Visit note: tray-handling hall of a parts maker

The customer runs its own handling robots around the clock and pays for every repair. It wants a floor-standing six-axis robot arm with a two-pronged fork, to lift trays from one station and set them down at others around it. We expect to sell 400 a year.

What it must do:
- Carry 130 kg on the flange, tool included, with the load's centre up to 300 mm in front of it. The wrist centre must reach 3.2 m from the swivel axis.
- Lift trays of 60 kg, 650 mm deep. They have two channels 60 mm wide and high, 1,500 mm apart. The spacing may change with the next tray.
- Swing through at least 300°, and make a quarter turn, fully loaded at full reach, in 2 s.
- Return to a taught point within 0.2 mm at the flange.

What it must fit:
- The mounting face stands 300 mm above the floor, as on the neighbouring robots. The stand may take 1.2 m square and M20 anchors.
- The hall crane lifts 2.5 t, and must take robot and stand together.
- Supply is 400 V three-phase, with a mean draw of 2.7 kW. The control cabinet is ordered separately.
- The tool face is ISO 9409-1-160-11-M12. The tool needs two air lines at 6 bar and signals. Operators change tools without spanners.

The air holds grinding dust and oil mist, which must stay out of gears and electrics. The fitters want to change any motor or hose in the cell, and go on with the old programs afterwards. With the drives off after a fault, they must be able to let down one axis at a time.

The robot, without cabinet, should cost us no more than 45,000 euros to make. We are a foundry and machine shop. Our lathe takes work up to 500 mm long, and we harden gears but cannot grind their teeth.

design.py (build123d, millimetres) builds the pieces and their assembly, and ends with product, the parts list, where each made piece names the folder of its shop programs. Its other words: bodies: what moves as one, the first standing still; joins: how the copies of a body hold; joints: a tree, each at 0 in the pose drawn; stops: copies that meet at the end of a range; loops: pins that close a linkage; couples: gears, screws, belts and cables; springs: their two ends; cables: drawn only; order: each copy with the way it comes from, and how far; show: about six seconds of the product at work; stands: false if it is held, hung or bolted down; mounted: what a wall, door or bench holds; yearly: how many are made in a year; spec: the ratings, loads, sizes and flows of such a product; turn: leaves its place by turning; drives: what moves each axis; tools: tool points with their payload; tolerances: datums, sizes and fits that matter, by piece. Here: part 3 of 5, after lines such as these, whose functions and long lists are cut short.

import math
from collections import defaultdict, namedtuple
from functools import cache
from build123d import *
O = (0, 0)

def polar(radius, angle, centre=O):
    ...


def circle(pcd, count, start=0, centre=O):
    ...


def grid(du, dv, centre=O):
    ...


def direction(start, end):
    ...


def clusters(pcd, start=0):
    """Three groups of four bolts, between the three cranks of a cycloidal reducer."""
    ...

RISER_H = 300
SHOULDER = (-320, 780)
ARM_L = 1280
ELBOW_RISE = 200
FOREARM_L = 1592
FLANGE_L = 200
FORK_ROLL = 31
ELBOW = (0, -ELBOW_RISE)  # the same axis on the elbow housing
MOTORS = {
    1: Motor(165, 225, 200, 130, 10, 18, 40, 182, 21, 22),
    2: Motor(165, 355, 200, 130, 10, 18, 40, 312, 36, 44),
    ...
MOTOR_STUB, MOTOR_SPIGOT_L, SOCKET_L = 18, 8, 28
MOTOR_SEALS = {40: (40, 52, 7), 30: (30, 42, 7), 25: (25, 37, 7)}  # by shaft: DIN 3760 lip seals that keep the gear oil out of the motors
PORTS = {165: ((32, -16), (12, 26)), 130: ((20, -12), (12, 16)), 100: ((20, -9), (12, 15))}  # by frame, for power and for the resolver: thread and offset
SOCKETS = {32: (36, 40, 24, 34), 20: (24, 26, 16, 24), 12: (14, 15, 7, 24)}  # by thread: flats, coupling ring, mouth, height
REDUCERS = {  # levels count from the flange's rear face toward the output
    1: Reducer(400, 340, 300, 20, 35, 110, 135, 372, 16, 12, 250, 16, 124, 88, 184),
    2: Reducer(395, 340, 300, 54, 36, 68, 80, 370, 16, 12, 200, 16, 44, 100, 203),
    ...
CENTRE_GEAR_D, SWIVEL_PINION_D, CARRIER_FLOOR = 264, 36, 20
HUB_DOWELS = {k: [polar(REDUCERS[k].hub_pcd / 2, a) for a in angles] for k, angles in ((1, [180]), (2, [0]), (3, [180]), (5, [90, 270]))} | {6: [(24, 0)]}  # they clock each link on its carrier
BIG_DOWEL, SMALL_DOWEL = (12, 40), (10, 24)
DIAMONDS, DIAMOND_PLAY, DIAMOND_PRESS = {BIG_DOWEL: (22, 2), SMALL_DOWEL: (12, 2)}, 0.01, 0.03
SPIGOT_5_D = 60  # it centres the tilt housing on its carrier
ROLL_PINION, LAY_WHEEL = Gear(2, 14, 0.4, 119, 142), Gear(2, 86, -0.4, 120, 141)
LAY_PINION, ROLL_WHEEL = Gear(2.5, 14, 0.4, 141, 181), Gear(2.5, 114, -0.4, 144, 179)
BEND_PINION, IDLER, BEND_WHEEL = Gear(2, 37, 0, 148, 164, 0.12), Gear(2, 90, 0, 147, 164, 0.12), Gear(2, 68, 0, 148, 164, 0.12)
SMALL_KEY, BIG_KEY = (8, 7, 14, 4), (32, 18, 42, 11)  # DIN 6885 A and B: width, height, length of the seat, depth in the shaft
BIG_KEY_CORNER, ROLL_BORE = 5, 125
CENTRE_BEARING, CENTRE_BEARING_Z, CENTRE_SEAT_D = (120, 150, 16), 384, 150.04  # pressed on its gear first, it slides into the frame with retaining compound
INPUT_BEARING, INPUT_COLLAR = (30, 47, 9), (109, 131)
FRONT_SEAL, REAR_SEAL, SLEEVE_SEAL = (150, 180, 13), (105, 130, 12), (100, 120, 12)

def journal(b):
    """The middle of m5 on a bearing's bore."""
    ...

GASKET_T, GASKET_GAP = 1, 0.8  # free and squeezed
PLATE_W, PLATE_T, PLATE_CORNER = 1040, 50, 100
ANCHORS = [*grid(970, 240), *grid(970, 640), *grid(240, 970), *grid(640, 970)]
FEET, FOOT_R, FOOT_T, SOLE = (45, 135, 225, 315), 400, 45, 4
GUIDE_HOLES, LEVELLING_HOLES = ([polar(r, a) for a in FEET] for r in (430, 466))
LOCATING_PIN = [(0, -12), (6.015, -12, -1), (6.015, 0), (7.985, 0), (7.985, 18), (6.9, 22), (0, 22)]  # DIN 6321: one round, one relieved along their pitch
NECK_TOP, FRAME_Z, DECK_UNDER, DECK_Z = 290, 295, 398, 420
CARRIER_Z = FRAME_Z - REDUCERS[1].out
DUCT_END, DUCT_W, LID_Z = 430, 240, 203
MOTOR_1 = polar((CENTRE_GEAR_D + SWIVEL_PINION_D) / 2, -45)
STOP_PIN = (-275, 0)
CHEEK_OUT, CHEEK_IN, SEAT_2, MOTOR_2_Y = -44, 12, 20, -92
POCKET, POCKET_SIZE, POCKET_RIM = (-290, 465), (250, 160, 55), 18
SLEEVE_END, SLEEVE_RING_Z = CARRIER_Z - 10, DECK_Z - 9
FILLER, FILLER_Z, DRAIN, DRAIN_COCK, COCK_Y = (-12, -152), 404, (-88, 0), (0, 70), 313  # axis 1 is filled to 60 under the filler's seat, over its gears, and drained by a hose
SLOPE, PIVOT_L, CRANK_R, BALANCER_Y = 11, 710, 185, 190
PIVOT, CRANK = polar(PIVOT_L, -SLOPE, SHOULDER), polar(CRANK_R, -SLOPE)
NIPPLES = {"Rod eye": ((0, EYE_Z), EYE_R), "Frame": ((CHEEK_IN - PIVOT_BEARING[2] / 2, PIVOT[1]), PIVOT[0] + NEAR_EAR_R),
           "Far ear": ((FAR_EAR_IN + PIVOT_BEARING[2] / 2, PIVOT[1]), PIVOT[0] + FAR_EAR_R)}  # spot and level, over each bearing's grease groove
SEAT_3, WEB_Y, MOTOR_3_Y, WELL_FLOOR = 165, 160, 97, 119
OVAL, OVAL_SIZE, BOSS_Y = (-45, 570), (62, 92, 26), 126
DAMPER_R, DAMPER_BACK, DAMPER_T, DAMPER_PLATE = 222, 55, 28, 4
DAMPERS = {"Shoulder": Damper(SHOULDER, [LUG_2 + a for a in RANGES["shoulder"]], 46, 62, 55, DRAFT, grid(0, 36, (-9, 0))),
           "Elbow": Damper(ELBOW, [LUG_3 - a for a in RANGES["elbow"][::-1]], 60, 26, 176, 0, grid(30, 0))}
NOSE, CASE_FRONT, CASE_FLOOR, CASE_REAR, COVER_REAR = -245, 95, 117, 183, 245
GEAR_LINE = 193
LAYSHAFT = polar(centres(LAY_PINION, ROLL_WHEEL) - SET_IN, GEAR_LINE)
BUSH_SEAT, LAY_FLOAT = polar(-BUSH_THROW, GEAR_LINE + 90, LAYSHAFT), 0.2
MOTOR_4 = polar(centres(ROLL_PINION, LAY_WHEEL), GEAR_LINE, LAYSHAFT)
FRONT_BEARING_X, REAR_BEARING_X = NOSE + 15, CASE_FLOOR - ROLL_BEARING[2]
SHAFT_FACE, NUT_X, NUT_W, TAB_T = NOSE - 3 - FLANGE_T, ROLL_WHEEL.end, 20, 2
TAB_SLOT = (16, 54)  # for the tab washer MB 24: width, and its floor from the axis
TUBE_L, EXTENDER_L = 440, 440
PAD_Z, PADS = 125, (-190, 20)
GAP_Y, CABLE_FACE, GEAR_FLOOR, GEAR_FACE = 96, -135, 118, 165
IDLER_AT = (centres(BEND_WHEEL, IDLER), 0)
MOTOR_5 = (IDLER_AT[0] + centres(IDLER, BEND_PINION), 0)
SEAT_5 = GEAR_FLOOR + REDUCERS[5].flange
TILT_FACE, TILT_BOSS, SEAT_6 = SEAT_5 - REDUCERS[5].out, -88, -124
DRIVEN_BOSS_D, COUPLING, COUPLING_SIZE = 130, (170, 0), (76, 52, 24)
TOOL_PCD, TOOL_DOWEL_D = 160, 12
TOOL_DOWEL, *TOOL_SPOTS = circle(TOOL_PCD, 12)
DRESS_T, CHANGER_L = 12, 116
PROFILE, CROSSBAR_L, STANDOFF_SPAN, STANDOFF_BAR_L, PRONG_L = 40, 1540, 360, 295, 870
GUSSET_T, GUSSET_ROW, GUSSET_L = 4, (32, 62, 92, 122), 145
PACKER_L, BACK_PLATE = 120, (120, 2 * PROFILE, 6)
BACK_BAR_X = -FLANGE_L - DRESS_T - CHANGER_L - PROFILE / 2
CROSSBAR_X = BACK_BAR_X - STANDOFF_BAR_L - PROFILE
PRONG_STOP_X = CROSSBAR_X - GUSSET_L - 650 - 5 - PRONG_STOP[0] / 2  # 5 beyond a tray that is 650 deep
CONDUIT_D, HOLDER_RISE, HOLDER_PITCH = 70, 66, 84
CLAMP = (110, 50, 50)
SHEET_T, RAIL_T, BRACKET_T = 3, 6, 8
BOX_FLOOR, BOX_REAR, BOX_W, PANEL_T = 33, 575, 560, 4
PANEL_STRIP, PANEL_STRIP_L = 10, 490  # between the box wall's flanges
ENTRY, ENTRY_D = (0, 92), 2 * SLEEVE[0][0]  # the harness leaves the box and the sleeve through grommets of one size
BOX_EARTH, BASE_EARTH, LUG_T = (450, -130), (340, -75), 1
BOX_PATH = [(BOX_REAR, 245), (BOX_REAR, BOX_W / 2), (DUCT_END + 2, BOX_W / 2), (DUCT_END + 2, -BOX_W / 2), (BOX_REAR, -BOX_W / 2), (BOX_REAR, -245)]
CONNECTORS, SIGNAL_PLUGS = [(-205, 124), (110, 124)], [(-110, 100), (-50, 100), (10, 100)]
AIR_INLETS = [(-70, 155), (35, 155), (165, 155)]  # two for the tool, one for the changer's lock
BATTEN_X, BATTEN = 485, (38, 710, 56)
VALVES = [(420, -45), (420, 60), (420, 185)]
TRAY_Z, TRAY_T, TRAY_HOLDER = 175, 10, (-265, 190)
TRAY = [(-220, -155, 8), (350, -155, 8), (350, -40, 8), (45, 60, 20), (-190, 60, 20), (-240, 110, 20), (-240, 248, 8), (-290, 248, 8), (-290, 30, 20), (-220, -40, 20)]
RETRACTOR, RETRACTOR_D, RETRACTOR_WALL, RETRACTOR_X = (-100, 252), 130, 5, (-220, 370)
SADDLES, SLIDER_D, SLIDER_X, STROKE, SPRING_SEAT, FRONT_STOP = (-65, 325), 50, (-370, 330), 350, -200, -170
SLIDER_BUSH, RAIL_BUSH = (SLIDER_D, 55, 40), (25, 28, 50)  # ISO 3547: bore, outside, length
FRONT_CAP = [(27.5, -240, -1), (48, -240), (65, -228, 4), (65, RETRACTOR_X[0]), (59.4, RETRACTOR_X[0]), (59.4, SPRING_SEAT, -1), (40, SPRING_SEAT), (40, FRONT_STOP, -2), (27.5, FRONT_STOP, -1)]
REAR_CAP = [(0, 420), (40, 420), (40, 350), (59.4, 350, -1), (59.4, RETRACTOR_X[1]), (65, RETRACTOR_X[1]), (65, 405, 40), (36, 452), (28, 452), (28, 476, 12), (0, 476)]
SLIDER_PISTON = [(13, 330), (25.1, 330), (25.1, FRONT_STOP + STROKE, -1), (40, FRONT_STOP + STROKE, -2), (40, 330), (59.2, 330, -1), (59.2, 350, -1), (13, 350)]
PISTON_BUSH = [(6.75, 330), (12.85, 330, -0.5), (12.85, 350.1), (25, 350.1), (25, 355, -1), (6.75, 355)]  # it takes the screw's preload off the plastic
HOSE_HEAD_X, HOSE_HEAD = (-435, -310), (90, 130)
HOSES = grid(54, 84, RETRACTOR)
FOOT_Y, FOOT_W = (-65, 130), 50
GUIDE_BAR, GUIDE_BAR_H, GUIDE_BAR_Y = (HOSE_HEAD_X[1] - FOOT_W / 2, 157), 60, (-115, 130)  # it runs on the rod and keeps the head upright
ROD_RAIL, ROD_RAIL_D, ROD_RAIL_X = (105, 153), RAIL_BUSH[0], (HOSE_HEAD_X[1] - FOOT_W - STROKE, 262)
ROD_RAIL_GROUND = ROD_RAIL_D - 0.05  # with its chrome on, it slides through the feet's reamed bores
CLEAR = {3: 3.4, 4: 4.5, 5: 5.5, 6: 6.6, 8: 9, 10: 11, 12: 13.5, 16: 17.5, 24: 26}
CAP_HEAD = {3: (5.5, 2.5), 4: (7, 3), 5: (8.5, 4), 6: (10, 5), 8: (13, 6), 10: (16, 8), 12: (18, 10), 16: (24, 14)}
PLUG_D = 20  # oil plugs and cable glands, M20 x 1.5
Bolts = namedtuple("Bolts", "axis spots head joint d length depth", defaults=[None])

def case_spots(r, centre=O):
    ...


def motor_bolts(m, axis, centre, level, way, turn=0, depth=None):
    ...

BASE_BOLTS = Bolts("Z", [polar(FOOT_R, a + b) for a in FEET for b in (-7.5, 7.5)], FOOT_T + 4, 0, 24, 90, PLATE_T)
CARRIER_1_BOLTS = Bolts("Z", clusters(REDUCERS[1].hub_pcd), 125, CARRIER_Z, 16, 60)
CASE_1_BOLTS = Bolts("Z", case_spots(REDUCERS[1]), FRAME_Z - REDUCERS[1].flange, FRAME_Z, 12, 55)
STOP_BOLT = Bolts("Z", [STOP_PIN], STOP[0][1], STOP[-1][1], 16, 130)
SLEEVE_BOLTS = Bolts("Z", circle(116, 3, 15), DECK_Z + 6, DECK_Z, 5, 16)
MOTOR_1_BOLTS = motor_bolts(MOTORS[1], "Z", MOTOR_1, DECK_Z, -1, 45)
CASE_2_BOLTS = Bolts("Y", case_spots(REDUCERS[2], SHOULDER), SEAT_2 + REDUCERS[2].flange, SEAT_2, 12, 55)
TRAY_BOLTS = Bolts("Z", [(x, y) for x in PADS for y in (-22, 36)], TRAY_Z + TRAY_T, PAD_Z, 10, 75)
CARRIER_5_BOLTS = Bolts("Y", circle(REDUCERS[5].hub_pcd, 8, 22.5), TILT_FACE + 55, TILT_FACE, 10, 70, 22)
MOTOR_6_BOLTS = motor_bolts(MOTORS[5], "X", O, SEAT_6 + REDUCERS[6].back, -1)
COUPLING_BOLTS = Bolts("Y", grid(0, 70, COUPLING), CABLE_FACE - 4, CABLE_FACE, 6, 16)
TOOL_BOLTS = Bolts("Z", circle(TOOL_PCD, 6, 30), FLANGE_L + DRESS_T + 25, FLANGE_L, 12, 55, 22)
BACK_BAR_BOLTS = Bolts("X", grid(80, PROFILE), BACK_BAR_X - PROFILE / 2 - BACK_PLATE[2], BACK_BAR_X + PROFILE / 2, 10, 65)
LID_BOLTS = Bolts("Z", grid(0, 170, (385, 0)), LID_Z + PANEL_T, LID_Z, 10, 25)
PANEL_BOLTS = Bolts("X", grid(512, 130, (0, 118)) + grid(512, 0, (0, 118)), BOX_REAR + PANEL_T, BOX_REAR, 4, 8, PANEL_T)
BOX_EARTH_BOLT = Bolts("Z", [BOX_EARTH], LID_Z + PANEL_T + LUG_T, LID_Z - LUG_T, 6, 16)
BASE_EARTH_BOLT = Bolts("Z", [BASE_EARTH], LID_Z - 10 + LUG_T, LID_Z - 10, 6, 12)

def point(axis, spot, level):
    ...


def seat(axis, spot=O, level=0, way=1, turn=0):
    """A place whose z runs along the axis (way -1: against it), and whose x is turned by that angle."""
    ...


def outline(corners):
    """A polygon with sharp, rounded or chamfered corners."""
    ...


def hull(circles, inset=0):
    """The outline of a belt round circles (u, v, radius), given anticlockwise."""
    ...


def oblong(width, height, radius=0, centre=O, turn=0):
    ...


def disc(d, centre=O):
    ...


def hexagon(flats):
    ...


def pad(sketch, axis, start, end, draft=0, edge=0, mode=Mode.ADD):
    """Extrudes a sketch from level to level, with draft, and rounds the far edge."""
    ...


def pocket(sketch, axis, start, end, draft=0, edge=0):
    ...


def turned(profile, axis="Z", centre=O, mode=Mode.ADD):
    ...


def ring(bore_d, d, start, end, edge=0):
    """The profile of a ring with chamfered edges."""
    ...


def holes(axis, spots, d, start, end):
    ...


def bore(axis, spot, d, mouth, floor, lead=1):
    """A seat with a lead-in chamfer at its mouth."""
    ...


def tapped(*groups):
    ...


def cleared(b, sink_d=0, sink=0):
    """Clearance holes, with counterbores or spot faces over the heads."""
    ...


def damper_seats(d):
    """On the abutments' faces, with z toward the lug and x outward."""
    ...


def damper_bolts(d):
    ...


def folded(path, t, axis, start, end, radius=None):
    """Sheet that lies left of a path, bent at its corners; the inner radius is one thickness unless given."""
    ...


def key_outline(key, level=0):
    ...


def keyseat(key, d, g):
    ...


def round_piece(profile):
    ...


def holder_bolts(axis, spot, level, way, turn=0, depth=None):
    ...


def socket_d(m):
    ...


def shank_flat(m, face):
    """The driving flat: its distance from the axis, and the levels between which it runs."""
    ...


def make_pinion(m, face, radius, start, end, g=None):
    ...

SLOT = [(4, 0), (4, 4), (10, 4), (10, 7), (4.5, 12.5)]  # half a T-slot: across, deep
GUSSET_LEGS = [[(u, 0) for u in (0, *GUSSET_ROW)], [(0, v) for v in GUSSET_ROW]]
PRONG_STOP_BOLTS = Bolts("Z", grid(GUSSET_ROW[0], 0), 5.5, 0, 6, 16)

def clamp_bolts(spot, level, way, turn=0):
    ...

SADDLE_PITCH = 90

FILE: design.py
SADDLE_BOLTS = Bolts("Z", [spot for x in SADDLES for spot in grid(0, SADDLE_PITCH, (x, RETRACTOR[0]))], TRAY_Z, TRAY_Z + TRAY_T, 6, 20)
ELBOW_HOLDER = ("Z", TRAY_HOLDER, TRAY_Z, -1, 90)


def make_retractor_tray():
    with BuildPart() as tray:
        pad(outline(TRAY), "Z", TRAY_Z, TRAY_Z + TRAY_T)
        holes("Z", TRAY_BOLTS.spots, CLEAR[10], TRAY_Z, TRAY_Z + TRAY_T)
        cleared(SADDLE_BOLTS)
        tapped(holder_bolts(*ELBOW_HOLDER, TRAY_T))
    return tray.part


def cap_bolts(level, way):
    """The screw that holds a cap in the retractor's tube, on one side."""
    return Bolts("Y", [(0, level)], way * RETRACTOR_D / 2, way * (RETRACTOR_D / 2 - RETRACTOR_WALL), 6, 16)


CAP_LEVELS = (RETRACTOR_X[0] + 10, RETRACTOR_X[1] - 10)


def make_retractor_tube():
    with BuildPart() as tube:
        turned(ring(RETRACTOR_D - 2 * RETRACTOR_WALL, RETRACTOR_D, *RETRACTOR_X))
        holes("Y", [(0, level) for level in CAP_LEVELS], CLEAR[6], -RETRACTOR_D, RETRACTOR_D)
    return tube.part


def make_front_cap():
    with BuildPart() as cap:
        turned(FRONT_CAP)
        tapped(cap_bolts(CAP_LEVELS[0], 1), cap_bolts(CAP_LEVELS[0], -1))
    return cap.part


def make_rear_cap():
    with BuildPart() as cap:
        turned(REAR_CAP)
        tapped(cap_bolts(CAP_LEVELS[1], 1), cap_bolts(CAP_LEVELS[1], -1))
    return cap.part


SLIDER_BOLTS = [Bolts("Z", [O], SLIDER_X[0] - 20, SLIDER_X[0], 12, 40), Bolts("Z", [O], PISTON_BUSH[-1][1], SLIDER_X[1], 12, 45)]


def make_slider():
    with BuildPart() as slider:
        pad(disc(SLIDER_D), "Z", *SLIDER_X)
        tapped(*SLIDER_BOLTS)
    return slider.part


def make_slider_piston():
    return round_piece(SLIDER_PISTON)


def make_piston_bush():
    return round_piece(PISTON_BUSH)


HEAD_SIDE = RETRACTOR[0] - HOSE_HEAD[0] / 2
HEAD_PLATE_BOLTS = Bolts("Y", [(HOSE_HEAD_X[0] + 13 + 33 * k, RETRACTOR[1] + z) for k in range(4) for z in (-24, 24)], HEAD_SIDE - SHEET_T, HEAD_SIDE, 6, 12)
HEAD_HOLDER = ("Y", (sum(HOSE_HEAD_X) / 2, RETRACTOR[1]), HEAD_SIDE + HOSE_HEAD[0], 1)  # by this the upper conduit pulls the slider out
GUIDE_BAR_BOLTS = Bolts("Z", grid(24, 0, (GUIDE_BAR[0], RETRACTOR[0])), GUIDE_BAR[1] - GUIDE_BAR_H / 2, GUIDE_BAR[1] + GUIDE_BAR_H / 2, 8, 70)


def make_guide_bar():
    with BuildPart() as bar:
        pad(oblong(FOOT_W, GUIDE_BAR_H, 0, GUIDE_BAR), "Y", *GUIDE_BAR_Y)
        holes("X", [ROD_RAIL], RAIL_BUSH[1], *HOSE_HEAD_X)
        cleared(GUIDE_BAR_BOLTS)
    return bar.part


def make_hose_head():
    with BuildPart() as head:
        pad(oblong(*HOSE_HEAD, 0, RETRACTOR), "X", *HOSE_HEAD_X)
        holes("X", [RETRACTOR], SLIDER_D, SLIDER_X[0], HOSE_HEAD_X[1])
        cleared(SLIDER_BOLTS[0]._replace(axis="X", spots=[RETRACTOR]), 22, 60)
        holes("X", HOSES, 21, *HOSE_HEAD_X)
        tapped(HEAD_PLATE_BOLTS, GUIDE_BAR_BOLTS, holder_bolts(*HEAD_HOLDER))
    return head.part


def make_head_plate():
    with BuildPart() as plate:
        pad(oblong(HOSE_HEAD_X[1] - HOSE_HEAD_X[0], HOSE_HEAD[1], 3, (sum(HOSE_HEAD_X) / 2, RETRACTOR[1])), "Y", HEAD_SIDE - SHEET_T, HEAD_SIDE)
        cleared(HEAD_PLATE_BOLTS)
    return plate.part


# ---------------------------------------------------------------- Connection box

CONNECTOR_BOLTS = Bolts("X", [spot for centre in CONNECTORS for spot in grid(32, 130, centre)], BOX_REAR + PANEL_T + 6, BOX_REAR + PANEL_T, 4, 10, PANEL_T)  # size 24 B
VALVE_BOLTS = Bolts("Z", [spot for centre in VALVES for spot in grid(0, 56, centre)], LID_Z + PANEL_T + 6, LID_Z + PANEL_T, 4, 10, PANEL_T)


def make_box_wall():
    with BuildPart() as wall:
        folded(BOX_PATH, PANEL_T, "Z", BOX_FLOOR, LID_Z)
        holes("X", [ENTRY], ENTRY_D, DUCT_END, DUCT_END + 10)
        tapped(PANEL_BOLTS)
    return wall.part


def make_box_floor():
    with BuildPart() as floor:
        pad(oblong(BOX_REAR - DUCT_END - 2, BOX_W, 6, ((BOX_REAR + DUCT_END + 2) / 2, 0)), "Z", BOX_FLOOR - SHEET_T, BOX_FLOOR)
    return floor.part


def make_box_lid():
    with BuildPart() as lid:
        pad(outline([(366, -215, 8), (428, -296, 8), (602, -296, 45), (602, 296, 45), (428, 296, 8), (366, 215, 8)]), "Z", LID_Z, LID_Z + PANEL_T)
        cleared(LID_BOLTS)
        cleared(BOX_EARTH_BOLT)
        tapped(VALVE_BOLTS)
    return lid.part


def make_connector_plate():
    with BuildPart() as plate:
        pad(oblong(BOX_W - 12, LID_Z - BOX_FLOOR - 6, 3, (0, (LID_Z + BOX_FLOOR) / 2)), "X", BOX_REAR, BOX_REAR + PANEL_T)
        for spot in CONNECTORS:
            pocket(oblong(36, 112, 3, spot), "X", BOX_REAR, BOX_REAR + PANEL_T)
        holes("X", SIGNAL_PLUGS + AIR_INLETS, PLUG_D, BOX_REAR, BOX_REAR + PANEL_T)
        cleared(PANEL_BOLTS)
        tapped(CONNECTOR_BOLTS)
    return plate.part


def make_batten():
    with BuildPart() as batten:
        pad(oblong(BATTEN[0], BATTEN[2], 3), "Y", -BATTEN[1] / 2, BATTEN[1] / 2)
    return batten.part


def make_panel_strip():
    """Drawn as the connector plate squeezes it."""
    with BuildPart() as strip:
        pad(oblong(PANEL_STRIP, PANEL_STRIP), "Y", -PANEL_STRIP_L / 2, PANEL_STRIP_L / 2)
    return strip.part


# ---------------------------------------------------------------- Bought servo motors: z = 0 at the flange, shaft toward +z


def motor_outline(m):
    cut = m.frame - math.sqrt(2) * (m.pcd - CAP_HEAD[m.bolt][0] - 3) / 2
    return outline([(*polar(m.frame / math.sqrt(2), a), -cut) for a in FEET])


def motor_rear(m):
    return round(0.13 * m.frame) - m.length


def motor_bearing(m):
    return m.shaft, {40: 68, 30: 55, 25: 47}[m.shaft], 12


def motor_cover_bolts(m, level=0):
    return Bolts("Z", circle(m.frame - 6, 4, 22.5), level - 6, level, 4, 16)


def motor_ports(m):
    return [Bolts("X", [(offset, -m.plug)], m.frame, m.frame / 2, d, 0, 18) for d, offset in PORTS[m.frame]]


def make_motor_housing(m):
    rear, seat_r, room_r = motor_rear(m), motor_bearing(m)[1] / 2, m.frame / 2 - 9
    _, seal_d, seal_w = MOTOR_SEALS[m.shaft]
    with BuildPart() as housing:
        pad(motor_outline(m), "Z", rear, -m.flange)
        pad(oblong(m.frame, m.frame, round(m.frame / 8)), "Z", -m.flange, 0)
        turned([(0, 0), (m.spigot / 2, 0), (m.spigot / 2, 2), (m.spigot / 2 - 2.4, 2), (m.spigot / 2 - 2.4, 6), (m.spigot / 2, 6), (m.spigot / 2, MOTOR_SPIGOT_L, -0.5), (0, MOTOR_SPIGOT_L)])
        turned([(0, MOTOR_SPIGOT_L), (m.shaft / 2 + 0.5, MOTOR_SPIGOT_L), (m.shaft / 2 + 0.5, -4), (seat_r, -4), (seat_r, -20), (room_r, -20), (room_r, rear + 60), (seat_r, rear + 60), (seat_r, rear + 46),
                (room_r, rear + 46), (room_r, rear), (0, rear)], mode=Mode.SUBTRACT)
        bore("Z", O, seal_d, MOTOR_SPIGOT_L, MOTOR_SPIGOT_L - seal_w, 0.5)
        tapped(motor_cover_bolts(m, rear), *motor_ports(m))
        cleared(motor_bolts(m, "Z", O, 0, 1))
    return housing.part


def make_motor_stator(m):
    return round_piece(ring(round(0.52 * m.frame) + 1, m.frame - 18, motor_rear(m) + 64, -24, 3))


def make_motor_rotor(m):
    rear, r, magnets = motor_rear(m), m.shaft / 2, round(0.52 * m.frame) / 2
    flat, low, _ = shank_flat(m, 0)
    with BuildPart() as rotor:
        turned([(0, rear), (8, rear), (8, rear + 47), (r, rear + 47), (r, rear + 58), (r + 3, rear + 58), (r + 3, rear + 72), (magnets, rear + 72), (magnets, -32), (r + 3, -32), (r + 3, -16), (r, -16), (r, MOTOR_STUB, -0.5), (0, MOTOR_STUB)])
        pocket(disc(socket_d(m)) - oblong(10, 40, 0, (flat + 5, 0)), "Z", MOTOR_STUB, low)
    return rotor.part


def make_motor_bearing(m):
    d, outside, width = motor_bearing(m)
    return round_piece(ring(d + 0.06, outside, 0, width))


def make_motor_seal(m):
    return make_lip_seal(*MOTOR_SEALS[m.shaft])


def make_brake(m):
    return round_piece(ring(16.4, round(0.62 * m.frame), 0, 30, 1))


def make_resolver():
    return round_piece(ring(16.4, 52, 0, 16, 1))


def make_motor_cover(m):
    depth = motor_rear(m) + m.length
    with BuildPart() as cover:
        pad(motor_outline(m), "Z", 0, -depth, 0, 4)
        holes("Z", [O], m.frame - 24, 0, 4 - depth)
        cleared(motor_cover_bolts(m), 8, depth)
    return cover.part


# ---------------------------------------------------------------- Bought cycloidal reducers


def race_d(r):
    return round((r.carrier + r.body) / 2) + 2


def bearing_w(r):
    return round((r.back + r.front) / 7)


def bearing_levels(r):
    return (12 if r is REDUCERS[6] else 2) - r.back, r.front - 7 - bearing_w(r)


def hub_bolts(axis):
    """The carrier's own holes."""
    r = REDUCERS[axis]
    spots = circle(r.hub_pcd, 8, 22.5) if axis > 3 else clusters(r.hub_pcd, 60 if axis == 2 else 0)
    return Bolts("Z", spots, r.out + 1, r.out, r.hub_bolt, 0, 2 * r.hub_bolt)


ADAPTER_BOLTS = motor_bolts(MOTORS[5], "Z", O, -REDUCERS[6].back, 1, depth=10)
RIM_PLUGS = [Bolts("Y", [(0, REDUCERS[6].flange / 2)], side * REDUCERS[6].d, side * REDUCERS[6].d / 2, 10, 0, 34) for side in (1, -1)]  # axis 6 is filled and drained through its reducer's rim
DRAIN_PORT = Bolts("Z", [DRAIN], REDUCERS[1].out + 1, REDUCERS[1].out, PLUG_D, 0, 16)


def make_reducer_case(axis):
    r = REDUCERS[axis]
    (rear, front), body, race = bearing_levels(r), r.body / 2, race_d(r) / 2
    groove = r.flange + 6 if axis == 5 else -10
    inside = [(race, r.front), (race, front), (r.carrier / 2 - 6, front), (r.carrier / 2 - 6, rear + bearing_w(r)), (race, rear + bearing_w(r))]
    adapter = [(race, 10 - r.back), (MOTORS[5].spigot / 2, 10 - r.back), (MOTORS[5].spigot / 2, -r.back)] if axis == 6 else [(race, -r.back)]
    with BuildPart() as case:
        turned([(body, -r.back, -1), (body, 0), (r.d / 2, 0), (r.d / 2, r.flange), (body, r.flange), (body, r.front, -1), *inside, *adapter])
        turned(ring(r.body - 4.8, r.body + 1, groove, groove + 4), mode=Mode.SUBTRACT)
        holes("Z", case_spots(r), CLEAR[r.bolt], 0, r.flange)
        if axis == 6:
            tapped(ADAPTER_BOLTS, *RIM_PLUGS)
    return case.part


def make_reducer_carrier(axis):
    r = REDUCERS[axis]
    (rear, front), hub = bearing_levels(r), r.carrier / 2
    waist = [(hub, rear + bearing_w(r) - 0.05), (hub - 6.05, rear + bearing_w(r) - 0.05), (hub - 6.05, front + 0.05), (hub, front + 0.05)]
    with BuildPart() as carrier:
        turned([(r.bore / 2, rear), (hub, rear), *waist, (hub, r.out, -1), (0, r.out), (0, r.out - 8), (r.bore / 2, r.out - 8)])
        d, length = SMALL_DOWEL if axis > 3 else BIG_DOWEL
        holes("Z", HUB_DOWELS[axis], d, r.out, r.out - length / 2)
        if axis == 1:
            turned(ring(SLEEVE_SEAL[0] + 4, r.bore, r.out - CARRIER_FLOOR, r.out))
            bore("Z", O, SLEEVE_SEAL[1], r.out, r.out - SLEEVE_SEAL[2] - 2)
            tapped(DRAIN_PORT)
            holes("Z", [DRAIN], 12, rear, r.out)
        if axis == 5:
            pad(disc(SPIGOT_5_D), "Z", r.out, r.out + 4)
            holes("Z", [O], INPUT_BEARING[1], SEAT_5 - INPUT_COLLAR[0] + INPUT_BEARING[2], SEAT_5 - INPUT_COLLAR[1] - INPUT_BEARING[2])
            cleared(hub_bolts(5)._replace(head=SEAT_5 - CARRIER_5_BOLTS.head), 17.5, 20)
        else:
            tapped(hub_bolts(axis))
    return carrier.part


def make_main_bearing(r):
    return round_piece(ring(r.carrier + 0.06, race_d(r), 0, bearing_w(r)))


def make_centre_gear():
    r = REDUCERS[1]
    neck, shoulder, foot = journal(CENTRE_BEARING) / 2, FRAME_Z - CENTRE_BEARING_Z, r.out - CARRIER_FLOOR - 0.05
    return round_piece([(55, shoulder - 15), (neck, shoulder - 15, -1), (neck, shoulder), (neck + 4, shoulder), (neck + 4, -42),
                        (CENTRE_GEAR_D / 2, -42), (CENTRE_GEAR_D / 2, -23), (70, -23), (70, 1.95 - r.back), (r.bore / 2 - 0.03, 1.95 - r.back), (r.bore / 2 - 0.03, foot), (55, foot)])


def make_input_gear(axis):
    radius, start, end = {1: (SWIVEL_PINION_D / 2 - 0.3, 80, 102), 2: (21.5, 62, 92), 3: (21.5, 26, 52), 6: (14.5, 22, 38)}[axis]
    return make_pinion(MOTORS[min(axis, 5)], 0, radius, start, end)


def make_input_shaft():
    """Its collar runs between the reducer's two input bearings, and its tip stays clear of the cover."""
    r, tip, (low, high) = INPUT_BEARING[0] / 2 - 0.03, BEND_WHEEL.end + 2, INPUT_COLLAR
    with BuildPart() as shaft:
        turned([(0, TILT_FACE + 12), (r, TILT_FACE + 12, -1), (r, low + 0.05), (r + 3, low + 0.05), (r + 3, high - 0.05), (r, high - 0.05), (r, BEND_WHEEL.start), (12.49, BEND_WHEEL.start), (12.49, tip, -1), (0, tip)])
        keyseat(SMALL_KEY, 25, BEND_WHEEL)
    return shaft.part


# ---------------------------------------------------------------- Standard parts


def make_cap_screw(d, length):
    head, key = CAP_HEAD[d]
    with BuildPart() as screw:
        turned([(0, -length), (d / 2, -length, -min(0.6, d / 8)), (d / 2, 0), (head / 2, 0), (head / 2, d, -d / 10), (0, d)])
        pocket(hexagon(key), "Z", d, 0.45 * d)
    return screw.part


def make_hex_bolt(d, length, flats, height):
    with BuildPart() as bolt:
        turned([(0, -length), (d / 2, -length, -0.6), (d / 2, 0), (0, 0)])
        pad(hexagon(flats), "Z", 0, height)
    return bolt.part


def make_set_screw():
    with BuildPart() as screw:
        pad(disc(8), "Z", 0, -12)
        pocket(hexagon(4), "Z", 0, -5)
    return screw.part


def make_dowel(d, length):
    return round_piece([(0, 0), (d / 2, 0, -d / 10), (d / 2, length, -d / 10), (0, length)])


def make_diamond_dowel(size):
    """The head, from z = 0 to an undercut, is ground to g6 and relieved toward +x and -x; the shank is round, and a press fit."""
    (relief, land), r, length = DIAMONDS[size], size[0] / 2, size[1]
    head, neck, shank, lead = r - DIAMOND_PLAY / 2, r - 0.5, r + DIAMOND_PRESS / 2, -r / 5
    with BuildPart() as pin:
        turned([(0, 0), (head, 0, lead), (head, relief - 1.5), (neck, relief - 1.5), (neck, relief), (shank, relief), (shank, length, lead), (0, length)])
        for side in (-1, 1):
            pocket(outline([(side * land / 2, -r), (side * (r + 1), -r), (side * (r + 1), r), (side * land / 2, r), (side * (r - 1.5), 0)]), "Z", 0, relief)
    return pin.part


def make_key(key):
    with BuildPart() as piece:
        pad(key_outline(key), "X", 0, key[1])
    return piece.part


def make_big_key():
    with BuildPart() as piece:
        pad(oblong(BIG_KEY[0], BIG_KEY[2] - 2 * BIG_KEY_CORNER), "X", 0, BIG_KEY[1])
    return piece.part


def make_nut():
    with BuildPart() as nut:
        pad(hexagon(10), "Z", 0, 5.2)
        turned([(0, 5.2), (4.7, 5.2), (4, 7), (0, 7)])
        holes("Z", [O], 6, 0, 7)
    return nut.part


def make_earth_lug():
    with BuildPart() as lug:
        pad(hull([(0, 0, 6), (12, 0, 3)]), "Z", 0, LUG_T)
        pad(disc(5, (0, 3)), "X", 8, 14)
        holes("Z", [O], 6.5, 0, LUG_T)
    return lug.part


def make_bush(d, outside, length, play=0.15):
    return round_piece(ring(d + play, outside + 0.08, 0, length, 0.4))


def raceway(b):
    return b[0] / 2 + 0.1 * (b[1] - b[0]), b[0] / 2 + 0.16 * (b[1] - b[0])


def make_inner_ring(b, separable=False):
    """A separable ring (type NJ) has one rib only, at z = 0."""
    track, rib = raceway(b)
    top = [(track, b[2], -1)] if separable else [(track, b[2] - 3), (rib, b[2] - 3), (rib, b[2])]
    return round_piece([(b[0] / 2, 0), (rib, 0), (rib, 3), (track, 3), *top, (b[0] / 2, b[2])])


def make_outer_ring(b):
    """With the rolling elements."""
    track, step = raceway(b)[0] + 0.03, b[1] / 2 - 0.18 * (b[1] - b[0])
    return round_piece([(track, 3.03), (step, 3.03), (step, 0), (b[1] / 2, 0), (b[1] / 2, b[2]), (step, b[2]), (step, b[2] - 3.03), (track, b[2] - 3.03)])


def make_cone(b):
    """A tapered roller bearing's inner ring with its rollers; its back lies at z = 0."""
    r, track = b[0] / 2, b[1] / 2 - 5.03
    return round_piece([(r, 0), (r + 8, 0), (r + 8, 3), (track, 3), (track, b[2] - 6.03), (r + 6, b[2] - 6.03), (r + 6, b[2]), (r, b[2])])


def make_cup(b):
    r = b[1] / 2
    return round_piece([(r - 5, 7), (r, 7), (r, b[2]), (r - 10, b[2]), (r - 10, b[2] - 6), (r - 5, b[2] - 6)])


def make_lip_seal(d, outside, width):
    """Lip and jacket are drawn at their free sizes."""
    r, jacket = d / 2, outside / 2 + 0.25
    return round_piece([(r + 0.3, 0), (jacket, 0), (jacket, width), (jacket - 2, width), (jacket - 2, 2.5), (r + 2, 2.5), (r + 2, width - 1), (r - 0.55, width - 1), (r - 0.55, width - 3.5)])


def make_grommet():
    return round_piece([(12.5, -12), (14.1, -12, -1), (14.1, 0), (18, 0), (18, 3, 1), (12.5, 3, 1)])


def make_harness_grommet():
    r = ENTRY_D / 2
    return round_piece([(26, -14, 4), (r + 0.3, -14, -2), (r + 0.3, 0), (r + 5, 0), (r + 5, 5, 2), (26, 5, 3)])


def make_o_ring(seat_d):
    """A cord of 3 in a groove 2.4 deep."""
    with BuildPart() as o_ring:
        Torus(seat_d / 2 - 1.2, 1.5)
    return o_ring.part

def make_lock_nut():
    with BuildPart() as nut:
        turned([(60, 0), (69, 0), (77.5, 5), (77.5, NUT_W), (60, NUT_W)])
        for a in FEET:
            pocket(oblong(10, 12, 0, polar(77.5, a), a), "Z", 0, NUT_W)
    return nut.part


def make_oil_plug():
    with BuildPart() as plug:
        turned([(0, -14), (PLUG_D / 2, -14, -0.5), (PLUG_D / 2, 0), (12.5, 0), (12.5, 4, -1), (0, 4)])
        pocket(hexagon(10), "Z", 4, -3)
    return plug.part


def make_tab_washer():
    """One tab is bent into a slot of the nut."""
    with BuildPart() as washer:
        turned(ring(120.2, 138, 0, TAB_T))
        pad(oblong(8, TAB_SLOT[0] - 2, 0, (-59, 0)), "Z", 0, TAB_T)
        for a in (FEET[0] + 360 * k / 19 for k in range(1, 19)):
            pad(oblong(15, 10, 0, polar(74.5, a), a), "Z", 0, TAB_T)
        pad(oblong(8, 10, 0, polar(71, FEET[0]), FEET[0]), "Z", 0, TAB_T)
        pad(oblong(TAB_T, 10, 0, polar(74, FEET[0]), FEET[0]), "Z", 0, 10)
    return washer.part


def make_rim_plug():
    with BuildPart() as plug:
        pad(disc(10), "Z", 0, -8)
        pocket(hexagon(5), "Z", 0, -4)
    return plug.part


def make_grease_nipple():
    with BuildPart() as nipple:
        turned([(0, -6), (3, -6, -0.5), (3, 1), (2.4, 4), (2.4, 7), (3.25, 8), (2, 11), (0, 11)])
        pad(hexagon(7), "Z", 1, 4)
    return nipple.part


def make_drain_nipple():
    with BuildPart() as nipple:
        turned([(0, -12), (PLUG_D / 2, -12, -0.5), (PLUG_D / 2, 0), (11.5, 0), (11.5, 42), (6, 42), (6, 66, -1), (0, 66)])
        pad(hexagon(24), "Z", 40, 50)
        holes("Z", [O], 9, -12, 66)
    return nipple.part


def make_drain_cock():
    with BuildPart() as cock:
        turned([(0, -36), (6, -36, -1), (6, -18), (PLUG_D / 2, -18, -0.5), (PLUG_D / 2, 0), (7, 0), (7, 34, -1), (0, 34)])
        pad(hexagon(24), "Z", 0, 22)
        pad(oblong(6, 20, 2, (0, 12)), "Y", 12, 20)
        holes("Z", [O], 9, -36, 6)
        holes("Z", [O], 9, 16, 34)
    return cock.part


def make_locating_pin(relieved=False):
    with BuildPart() as pin:
        turned(LOCATING_PIN)
        for side in (-1, 1) * relieved:
            pocket(outline([(side * 1.5, -9), (side * 10, -9), (side * 10, 9), (side * 1.5, 9), (side * 6.7, 0)]), "Z", 0, LOCATING_PIN[-1][1])
    return pin.part


def make_socket(d):
    flats, coupling, mouth, height = SOCKETS[d]
    with BuildPart() as socket:
        turned([(0, -7), (d / 2, -7), (d / 2, 9), (coupling / 2, 9, -1), (coupling / 2, height, -2), (0, height)])
        pad(hexagon(flats), "Z", 0, 5)
        holes("Z", [O], mouth, height, 12)
    return socket.part


def make_gland(d):
    with BuildPart() as gland:
        pad(disc(d), "Z", -7, 0)
        pad(hexagon(SOCKETS[d][0]), "Z", 0, 3)
        holes("Z", [O], SOCKETS[d][2], 3, -3)
    return gland.part


def make_coupling():
    length, width, height = COUPLING_SIZE
    with BuildPart() as coupling:
        pad(oblong(24, 86, 4), "Z", 0, 4)
        pad(oblong(length - 4, width - 4), "Z", 0, height - 2)
        for side in (-1, 1):
            pad(oblong(length / 2 - 1, width, 4, (side * (length + 2) / 4, 0)), "Z", 0, height, 0, 2)
        holes("Z", [(0, v) for _, v in COUPLING_BOLTS.spots], CLEAR[6], 0, 4)
    return coupling.part


def make_air_fitting():
    with BuildPart() as fitting:
        turned([(0, -7), (PLUG_D / 2, -7), (PLUG_D / 2, 12, -1), (0, 12)])
        pad(hexagon(24), "Z", 0, 6)
        holes("Z", [O], 6, -7, 12)
    return fitting.part


def make_anchor():
    with BuildPart() as anchor:
        turned([(0, -PLATE_T), (10, -PLATE_T), (10, 0), (25, 0), (25, 4), (10, 4), (10, 32, -1.5), (0, 32)])
        pad(hexagon(30), "Z", 4, 20)
    return anchor.part


def make_damper(d):
    with BuildPart() as block:
        pad(oblong(d.width, d.height, 3), "Z", DAMPER_PLATE, DAMPER_T, 0, 2)
        holes("Z", d.screws, 11, DAMPER_PLATE, DAMPER_T)
    return block.part


def make_damper_plate(d):
    with BuildPart() as plate:
        pad(oblong(d.width, d.height, 3), "Z", 0, DAMPER_PLATE)
        cleared(damper_bolts(d))
    return plate.part


def make_push_button():
    with BuildPart() as button:
        pad(oblong(12, 12), "Z", 0, 4)
        pad(disc(9), "Z", 4, 22, 0, 1)
    return button.part


def make_oval_plug():
    with BuildPart() as plug:
        pad(oblong(OVAL_SIZE[0] + 0.6, OVAL_SIZE[1] + 0.6, OVAL_SIZE[2] + 0.3), "Z", 0, 8)
    return plug.part


def make_holder():
    """The conduit runs along x."""
    with BuildPart() as holder:
        turned([(CONDUIT_D / 2 + 3, -28, 6), (60, -28, 16), (60, 28, 16), (CONDUIT_D / 2 + 3, 28, 6)], "X", (0, HOLDER_RISE))
        pad(oblong(HOLDER_PITCH + 22, 40, 6), "Z", 0, 10)
        pad(oblong(44, 40), "Z", 10, 22)
        holes("Z", grid(HOLDER_PITCH, 0), CLEAR[8], 0, 10)
    return holder.part


def make_harness_clamp():
    with BuildPart() as clamp:
        turned([(21, -14, 4), (30, -14, 2), (30, 14, 2), (21, 14, 4)], "X", (0, HOLDER_RISE))
        pad(oblong(HOLDER_PITCH + 22, 30, 6), "Z", 0, 10)
        pad(oblong(22, 24), "Z", 10, HOLDER_RISE - 25)
        holes("Z", grid(HOLDER_PITCH, 0), CLEAR[8], 0, 10)
    return clamp.part


def make_hose_clamp():
    with BuildPart() as clamp:
        pad(oblong(*CLAMP[:2], 8), "Z", 0, CLAMP[2])
        holes("Y", grid(36, 0, (0, CLAMP[2] / 2)), 16.5, -CLAMP[1], CLAMP[1])
        cleared(clamp_bolts(O, 0, 1)._replace(axis="Z"), 15, 8)
    return clamp.part


def make_cable_clip():
    with BuildPart() as clip:
        pad(oblong(22, 80, 4, (0, -28)), "Z", 0, 3)
        turned(ring(40, 46, -11, 11), "X", (-86, -6))
        holes("Z", [O], CLEAR[6], 0, 3)
    return clip.part


SADDLE_RISE = RETRACTOR[1] - TRAY_Z - TRAY_T
SADDLE_HOLES = SADDLE_BOLTS._replace(spots=grid(0, SADDLE_PITCH), head=-TRAY_T, joint=0)


def make_saddle():
    with BuildPart() as saddle:
        pad(disc(RETRACTOR_D + 3, (0, SADDLE_RISE)), "X", -14, 14)
        pad(oblong(106, 30, 0, (0, 15)), "X", -14, 14)
        pad(oblong(14, 46, 3, (-RETRACTOR_D / 2 - 3, SADDLE_RISE - 10)), "X", -10, 10)
        holes("X", [(0, SADDLE_RISE)], RETRACTOR_D, -14, 14)
        tapped(SADDLE_HOLES)
    return saddle.part


def make_bulkhead():
    with BuildPart() as plug:
        pad(oblong(56, 56, 5), "Z", 0, 6)
        turned([(0, -34), (17.5, -34, -2), (17.5, 0), (22, 0), (22, 14), (25, 14), (25, 46, -3), (19, 46), (19, 68, -4), (0, 68)])
        holes("Z", grid(44, 44), CLEAR[5], 0, 6)
    return plug.part


def make_connector():
    with BuildPart() as outlet:
        turned([(0, 0), (21, 0), (21, 70), (25, 70), (25, 100, -4), (0, 100)])
    with BuildPart() as connector:
        pad(oblong(44, 142, 4), "Z", 0, 6)
        pad(oblong(34, 110, 3), "Z", 0, -24)
        pad(oblong(46, 118, 6), "Z", 6, 96, 0, 5)
        add(Pos(0, 44, 62) * Rot(20, 0, 0) * outlet.part)
        holes("Z", grid(32, 130), CLEAR[4], 0, 6)
    return connector.part


def make_valve():
    with BuildPart() as valve:
        pad(oblong(34, 70, 3), "Z", 0, 6)
        pad(oblong(34, 38, 3), "Z", 6, 62)
        pad(disc(20, (0, 46)), "X", -34, 34)
        pad(disc(10), "Z", 62, 72)
        pad(oblong(76, 16, 6), "Z", 72, 82)
        holes("Z", grid(0, 56), CLEAR[4], 0, 6)
    return valve.part


def make_transformer():
    with BuildPart() as box:
        pad(oblong(185, 130, 6), "Z", 0, 165, 0, 5)
        folded([(-52, 165), (-52, 186), (52, 186), (52, 165)], 5, "Y", -9, 9)
        for spot, d in (((-35, 85), 24), ((35, 85), 20), ((-50, 135), 10), ((50, 135), 10)):
            pad(disc(d, spot), "Y", -65, -72)
        for x in (-35, 35):
            pad(oblong(52, 22, 2, (x, 26)), "Y", -65, -67)
    return box.part


CHANGER_HOLES = Bolts("Z", BACK_BAR_BOLTS.spots, CHANGER_L + PROFILE + BACK_PLATE[2], CHANGER_L, BACK_BAR_BOLTS.d, BACK_BAR_BOLTS.length)


def make_tool_changer():
    with BuildPart() as changer:
        turned([(0, -DRESS_T - 6), (50, -DRESS_T - 6, -1), (50, 0), (100, 0), (100, 56, -2), (92, 56), (92, 60), (100, 60, -2), (100, CHANGER_L, -3), (0, CHANGER_L)])
        pad(disc(TOOL_DOWEL_D, TOOL_DOWEL), "Z", 0, -DRESS_T - 9)
        for side in (-1, 1):
            pad(oblong(64, 56, 8, (side * 128, 0)), "Z", 22, 104)
        pad(disc(78, (-22, 62)), "X", -150, -205, 0, 14)
        cleared(TOOL_BOLTS._replace(head=25, joint=0), 20, CHANGER_L)
        tapped(CHANGER_HOLES, AIR_MODULE_HOLES)
    return changer.part


def make_air_module():
    with BuildPart() as module:
        pad(oblong(44, 44, 8), "Z", 0, 40, 0, 5)
        cleared(AIR_MODULE_BOLT, 11, 25)
    return module.part


AIR_MODULE_BOLT = Bolts("Z", grid(22, 0), 15, 0, 6, 25)
AIR_MODULE_HOLES = Bolts("Y", grid(22, 0, (-122, 46)), -43, -28, 6, 25)
SLOT_NUT_HOLES = Bolts("Z", GUSSET_LEGS[0], 0, -SLOT[1][1], 6, 0, 7)


def make_slot_nut():
    with BuildPart() as nut:
        pad(outline([(-9.7, -4), (-9.7, -6.8), (-5.5, -11), (5.5, -11), (9.7, -6.8), (9.7, -4)]), "X", -12, GUSSET_ROW[-1] + 12)
        tapped(SLOT_NUT_HOLES)
    return nut.part


# ---------------------------------------------------------------- Where each copy goes, in the order of assembly

PLACES, BODIES, SCREWS = defaultdict(list), defaultdict(list), {}
HERE = Location()
UP, DOWN, REAR, FRONT, FAR, NEAR = (0, 0, 1), (0, 0, -1), (1, 0, 0), (-1, 0, 0), (0, 1, 0), (0, -1, 0)
AT_BASE = Pos(0, 0, RISER_H)
AT_ARM = AT_BASE * Pos(SHOULDER[0], 0, SHOULDER[1])
AT_ELBOW = AT_ARM * Pos(0, 0, ARM_L + ELBOW_RISE)
AT_WRIST = AT_ELBOW * Pos(-FOREARM_L, 0, 0)
AT_FORK = AT_WRIST * Rot(FORK_ROLL, 0, 0)
AT_FLANGE = AT_FORK * seat("X", way=-1)
AT_CHANGER = AT_FLANGE * Pos(0, 0, FLANGE_L + DRESS_T)
AT_BALANCER = AT_BASE * Pos(PIVOT[0], BALANCER_Y, PIVOT[1]) * Rot(0, SLOPE - 90, 0)
AT_ROLL = AT_ELBOW * seat("X")
AT_POCKET = AT_BASE * seat("Y", POCKET, MOTOR_2_Y - GASKET_GAP, -1)
AT_WRIST_COVER, AT_CABLE_COVER = (AT_WRIST * Pos(0, side * GASKET_GAP, 0) for side in (1, -1))
AT_RETRACTOR = AT_ELBOW * seat("X", RETRACTOR, turn=90)
AT_TRANSFORMER = Pos(640, -40, 0) * Rot(0, 0, 48)
AT_JOINTS = [AT_ELBOW * Pos(SHAFT_FACE - x, 0, 0) for x in (0, TUBE_L, TUBE_L + EXTENDER_L)]
AT_MOTOR = {1: AT_BASE * seat("Z", MOTOR_1, DECK_Z, -1, 225), 2: AT_BASE * seat("Y", SHOULDER, MOTOR_2_Y, 1, -90), 3: AT_ELBOW * seat("Y", ELBOW, MOTOR_3_Y, 1, 180),
            4: AT_ELBOW * seat("X", MOTOR_4, CASE_FRONT, 1, -90), 5: AT_WRIST * seat("Y", MOTOR_5, GAP_Y), 6: AT_WRIST * seat("X", O, MOTOR_6_BOLTS.joint, -1, 180)}
AT_REDUCER = {1: AT_BASE * seat("Z", O, FRAME_Z, -1), 2: AT_BASE * seat("Y", SHOULDER, SEAT_2), 3: AT_ELBOW * seat("Y", ELBOW, SEAT_3),
              5: AT_WRIST * seat("Y", O, SEAT_5, -1), 6: AT_WRIST * seat("X", O, SEAT_6, -1)}


def up(z):
    return Pos(0, 0, z)


def where(place, *xyz):
    return [round(v, 3) for v in (place * Pos(*(xyz or (0, 0, 0)))).position]


def along(place, *xyz):
    return [round(v, 6) for v in (place * Pos(*xyz)).position - place.position]


def copy_of(piece, body, *places):
    names = [f"{piece}-{len(PLACES[piece]) + k + 1}" for k in range(len(places))]
    PLACES[piece] += places
    BODIES[body] += names
    return names


def step(names, way, travel=400):
    return {"put": names, "from": list(way), "travel": travel} if way else {"put": names}


def fit(piece, body, places, way=None, travel=400):
    return step(copy_of(piece, body, *(places if isinstance(places, list) else [places])), way, travel)


def screw(b, body, *frames, piece=None):
    if not piece:
        SCREWS[piece := f"Screw M{b.d}x{b.length}"] = {"bought": f"ISO4762 M{b.d}x{b.length}", "finish": "blackened steel"}
    places = [frame * seat(b.axis, spot, b.head, b.head - b.joint) for frame in frames for spot in b.spots]
    return fit(piece, body, places, along(places[0], 0, 0, 1), b.length + 10)


def nuts(b, body, frame):
    places = [frame * seat(b.axis, spot, b.joint, b.joint - b.head) for spot in b.spots]
    return fit("Nut", body, places, along(places[0], *UP), 20)


def gasket(piece, body, frame, axis, spot, level, way):
    """On a face that looks that way."""
    return fit(piece, body, frame * seat(axis, spot, level + (way * GASKET_GAP - GASKET_T) / 2), tuple(point(axis, O, way)), 100)


def from_the_side(b, body, frame, piece=None):
    """Screws under an overhang, each brought in radially and then run down."""
    rise = along(frame, *point(b.axis, O, math.copysign(b.length + 5, b.head - b.joint)))
    return [{"put": screw(b._replace(spots=[s]), body, frame, piece=piece)["put"], "path": [rise, along(frame, *point(b.axis, s, 0).normalized() * 400)]} for s in b.spots]


def group(name, steps, way, travel=400, **more):
    return [{"group": name, "steps": steps}, {**step([f"@{name}"], way, travel), **more}]


def bearing(name, inner, outer, place, way, travel=60):
    return step(copy_of(f"{name} inner", inner, place) + copy_of(f"{name} outer", outer, place), way, travel)


def plugs(piece, body, frame, axis, spots, level, way):
    return fit(piece, body, [frame * seat(axis, spot, level, way) for spot in spots], along(frame, *point(axis, O, way)), 20)


def motor(axis, body, travel, pinion, phase=0):
    """Builds a motor up with its O-ring, pinion and cover, and brings it in."""
    size, at = min(axis, 5), AT_MOTOR[axis]
    m, rotor = MOTORS[size], f"rotor {axis}"
    rear, ahead, behind = motor_rear(m), along(at, 0, 0, 1), along(at, 0, 0, -1)
    unit = [*copy_of(f"Motor {size} housing", body, at), *copy_of(f"Motor {size} stator", body, at), *copy_of(f"Motor {size} rotor", rotor, at * Rot(0, 0, phase)),
            *copy_of(f"Motor {size} bearing", body, at * up(-16), at * up(rear + 46)), *copy_of(f"Motor {size} brake", body, at * up(rear + 16)), *copy_of(f"Motor {size} resolver", body, at * up(rear)),
            *copy_of(f"Motor {size} seal", body, at * up(MOTOR_SPIGOT_L - MOTOR_SEALS[m.shaft][2]))]
    return group(f"motor {axis}", [step(unit, None), {**fit(f"O-ring {m.spigot}", body, at * up(4)), "in_place": "opened"}, fit(pinion, rotor, at * Rot(0, 0, phase) * up({4: -CASE_FRONT, 5: -GAP_Y}.get(axis, 0)), ahead, 40),
                                   fit(f"Motor cover {m.frame}", body, at * up(rear), behind, 40), screw(motor_cover_bolts(m, rear), body, at), *(motor_sockets(axis, body) if axis == 6 else [])], behind, travel)


def motor_sockets(axis, body):
    m = MOTORS[min(axis, 5)]
    names = ("Power gland", "Resolver gland") if axis == 6 else ("Power socket" if axis < 4 else "Socket", "Resolver socket")
    return [fit(name, body, AT_MOTOR[axis] * seat("X", port.spots[0], port.joint, 1, 90), along(AT_MOTOR[axis], 1, 0, 0), 120 if axis == 5 else 20) for name, port in zip(names, motor_ports(m))]


def dampers(joint, body, frame):
    d, steps = DAMPERS[joint], []
    for at in (frame * place for place in damper_seats(d)):
        steps += [step(copy_of(f"{joint} damper plate", body, at) + copy_of(f"{joint} damper", body, at), FAR, 100), screw(damper_bolts(d), body, at)]
    return steps


def hub_dowels(axis, body, way):
    d, length = SMALL_DOWEL if axis > 3 else BIG_DOWEL
    places = [at_carrier(axis) * seat("Z", spot, REDUCERS[axis].out - length / 2, turn=direction(O, spot)) for spot in HUB_DOWELS[axis]]
    return fit(f"Diamond dowel {d}", body, places, way, 60)


def nipple(piece, body, frame):
    spot, level = NIPPLES[piece]
    return plugs("Grease nipple", body, frame, "X", [spot], level, 1)


def at_carrier(axis):
    return AT_REDUCER[axis] * Rot(0, 0, -FORK_ROLL * (axis == 6))


def lay_bearing(name, level):
    bush = fit("Eccentric bush", "elbow", AT_ELBOW * seat("X", BUSH_SEAT, level, 1, GEAR_LINE + 90))
    return group(name, [bush, fit("Lay bearing outer", "elbow", AT_LAYSHAFT * up(level), REAR, 60)], REAR, 200)


def reducer(axis, case_body, carrier_body, way, travel, more=(), then=()):
    r, at = REDUCERS[axis], AT_REDUCER[axis]
    unit = [*copy_of(f"Reducer {axis} case", case_body, at), *copy_of(f"Reducer {axis} carrier", carrier_body, at_carrier(axis)), *copy_of(f"Reducer {axis} bearing", case_body, *(at * up(z) for z in bearing_levels(r))),
            *copy_of(f"Reducer {axis} seal", case_body, at * seat("Z", O, r.front, -1)), *more]
    return group(f"reducer {axis}", [step(unit, None), {**fit(f"O-ring {r.body}", case_body, at * up(r.flange + 8 if axis == 5 else -8)), "in_place": "opened"}, *then], way, travel)


def holder(body, frame, axis, spot, level, way, turn=0, piece="Conduit holder"):
    return [fit(piece, body, frame * seat(axis, spot, level, way, turn), tuple(point(axis, O, way)), 150), screw(holder_bolts(axis, spot, level, way, turn), body, frame)]


def hose_clamp(spot, level, turn=0):
    return [fit("Hose clamp", "frame", AT_BASE * seat("Y", spot, level, -1, turn), NEAR, 60), screw(clamp_bolts(spot, level, -1, turn), "frame", AT_BASE)]


def key_at(place, key, d, g):
    return place * Pos(d / 2 - key[3], 0, (g.start + g.end) / 2)


def corner(x, y, way_x, way_y, side):
    """A gusset's place on the fork's top (side 1) or underside, with its legs toward way_x and way_y."""
    return AT_FORK * Plane((x, y, side * PROFILE), (way_x, 0, 0) if way_x * way_y == side else (0, way_y, 0), (0, 0, side)).location


def slot_nuts(x, y, heading, way):
    places = [AT_FORK * Plane((x, y, side * PROFILE), heading, (0, 0, side)).location for side in (1, -1)]
    return fit("Slot nut", "flange", places, along(AT_FORK, *way), 900)


def gussets(x, y, way_x, way_y):
    """Both gussets of a corner: screwed to slot nuts in the bar that runs across, and bolted through the other."""
    steps, face = [], PROFILE + GUSSET_T
    for side in (1, -1):
        at = corner(x, y, way_x, way_y, side)
        steps += [fit("Gusset", "flange", at, along(at, *UP), 40), screw(Bolts("Z", [(x, y + way_y * u) for u, _ in GUSSET_LEGS[0]], side * face, side * PROFILE, 6, 16), "flange", AT_FORK)]
    through = Bolts("Z", [(x + way_x * u, y) for u in GUSSET_ROW], face, -face, 6, 100)
    return [*steps, screw(through, "flange", AT_FORK), nuts(through, "flange", AT_FORK)]


def fork_side(s):
    """Stand-off bar and prong on one side of the crossbar."""
    y, end, outward = s * STANDOFF_SPAN / 2, s * (CROSSBAR_L - PROFILE) / 2, (0, s, 0)
    at_stop = AT_FORK * Pos(PRONG_STOP_X, end, PROFILE)
    return [slot_nuts(CROSSBAR_X, y, outward, outward), slot_nuts(CROSSBAR_X, end, (0, -s, 0), outward),
            fit("Stand-off bar", "flange", AT_FORK * seat("X", (y, 0), (CROSSBAR_X + BACK_BAR_X) / 2), REAR), *gussets(CROSSBAR_X, y, 1, s),
            fit("Prong", "flange", AT_FORK * seat("X", (end, PROFILE / 2), CROSSBAR_X - (PROFILE + PRONG_L) / 2), FRONT),
            fit("Packer", "flange", AT_FORK * seat("X", (end, -PROFILE / 2), CROSSBAR_X - (PROFILE + PACKER_L) / 2), FRONT), *gussets(CROSSBAR_X, end, -1, -s),
            fit("Slot nut", "flange", at_stop * Pos(-GUSSET_ROW[0] / 2, 0, 0), FRONT), fit("Prong stop", "flange", at_stop, along(AT_FORK, *UP), 40), screw(PRONG_STOP_BOLTS, "flange", at_stop)]


AT_LAYSHAFT = AT_ELBOW * seat("X", LAYSHAFT, turn=GEAR_LINE)
AT_CONES = [AT_ROLL * up(FRONT_BEARING_X), AT_ROLL * seat("Z", O, CASE_FLOOR, -1)]
AT_RIM_PLUGS = [AT_REDUCER[6] * seat("Y", b.spots[0], b.joint, b.joint) for b in RIM_PLUGS]
AT_INPUT = AT_WRIST * seat("Y")
AT_IDLER = AT_WRIST * seat("Y", IDLER_AT, turn=180 / IDLER.teeth)
# The roll wheel has a tooth on +y; layshaft and motor pinion are turned to mesh with it
LAY_PHASE = (180 + GEAR_LINE * ROLL_WHEEL.teeth) % 360 / LAY_PINION.teeth
AT_LAYSHAFT *= Rot(0, 0, LAY_PHASE)
PINION_PHASE = GEAR_LINE + 90 + (180 - LAY_PHASE * LAY_WHEEL.teeth) / ROLL_PINION.teeth
AT_LUGS = [AT_BASE * seat("Z", BASE_EARTH, BASE_EARTH_BOLT.joint, 1, -90), AT_BASE * seat("Z", BOX_EARTH, LID_Z + PANEL_T, 1, 180), AT_BASE * seat("Z", BOX_EARTH, LID_Z, -1, -90)]
AT_RAIL_SCREWS = [AT_ELBOW * seat("Y", (x, ROD_RAIL[1]), ROD_RAIL[0] + ROD_RAIL_GROUND / 2 + 12) for x in PADS]

ORDER = [
    # Riser
    fit("Floor plate", "ground", HERE), fit("Riser shell", "ground", Rot(0, 0, 120), UP), fit("Riser shell", "ground", Rot(0, 0, 300), UP), fit("Top plate", "ground", AT_BASE, UP),
    fit("Anchor", "ground", [Pos(*spot, PLATE_T) for spot in ANCHORS], UP),
    fit("Round pin", "ground", AT_BASE * Pos(*GUIDE_HOLES[1]), UP), fit("Diamond pin", "ground", AT_BASE * seat("Z", GUIDE_HOLES[3], turn=FEET[3]), UP),
    # Axis 1, built upside down
    *group("carousel", [
        fit("Frame", "frame", AT_BASE),
        *reducer(1, "frame", "ground", DOWN, 300, then=[
            *group("centre gear", [fit("Centre gear", "centre gear", AT_REDUCER[1]), bearing("Centre bearing", "centre gear", "frame", AT_BASE * up(CENTRE_BEARING_Z), UP)], UP, 200),
            fit("Sleeve seal", "ground", AT_BASE * up(CARRIER_Z + 2), DOWN)]), screw(CASE_1_BOLTS, "frame", AT_BASE),
        fit("Stop pin", "frame", AT_BASE * Pos(*STOP_PIN), DOWN), screw(STOP_BOLT, "frame", AT_BASE), fit("Base", "ground", AT_BASE, DOWN), hub_dowels(1, "ground", DOWN), screw(CARRIER_1_BOLTS, "ground", AT_BASE),
        fit("Drain nipple", "ground", AT_BASE * seat("Z", DRAIN, CARRIER_Z, -1), DOWN, 60), fit("Drain cock", "ground", AT_BASE * seat("Y", DRAIN_COCK, COCK_Y), FAR, 60)], UP),
    *from_the_side(BASE_BOLTS._replace(head=FOOT_T), "ground", AT_BASE, "Base washer"), *from_the_side(BASE_BOLTS, "ground", AT_BASE, "Base bolt"),
    *group("sleeve", [fit("Cable sleeve", "frame", AT_BASE), {**fit("O-ring 100", "frame", AT_BASE * up(SLEEVE_RING_Z)), "in_place": "opened"}], UP, 700),
    screw(SLEEVE_BOLTS, "frame", AT_BASE), plugs("Harness grommet", "frame", AT_BASE, "Z", [O], SLEEVE_BOLTS.head, 1),
    *motor(1, "frame", 700, "Input gear 1"), screw(MOTOR_1_BOLTS, "frame", AT_BASE, piece="Painted screw M10x30"), *motor_sockets(1, "frame"),
    # Axis 2. A press closes the balancer; to fit or draw the crank pin, a jack in place of the cap lifts the piston 4 off the end plate
    *reducer(2, "frame", "lower arm", FAR, 500), screw(CASE_2_BOLTS, "frame", AT_BASE),
    *dampers("Shoulder", "frame", AT_BASE), nipple("Frame", "frame", AT_BASE),
    bearing("Pivot bearing", "balancer", "frame", AT_BASE * seat("Y", PIVOT, CHEEK_IN, -1), FAR, 400),
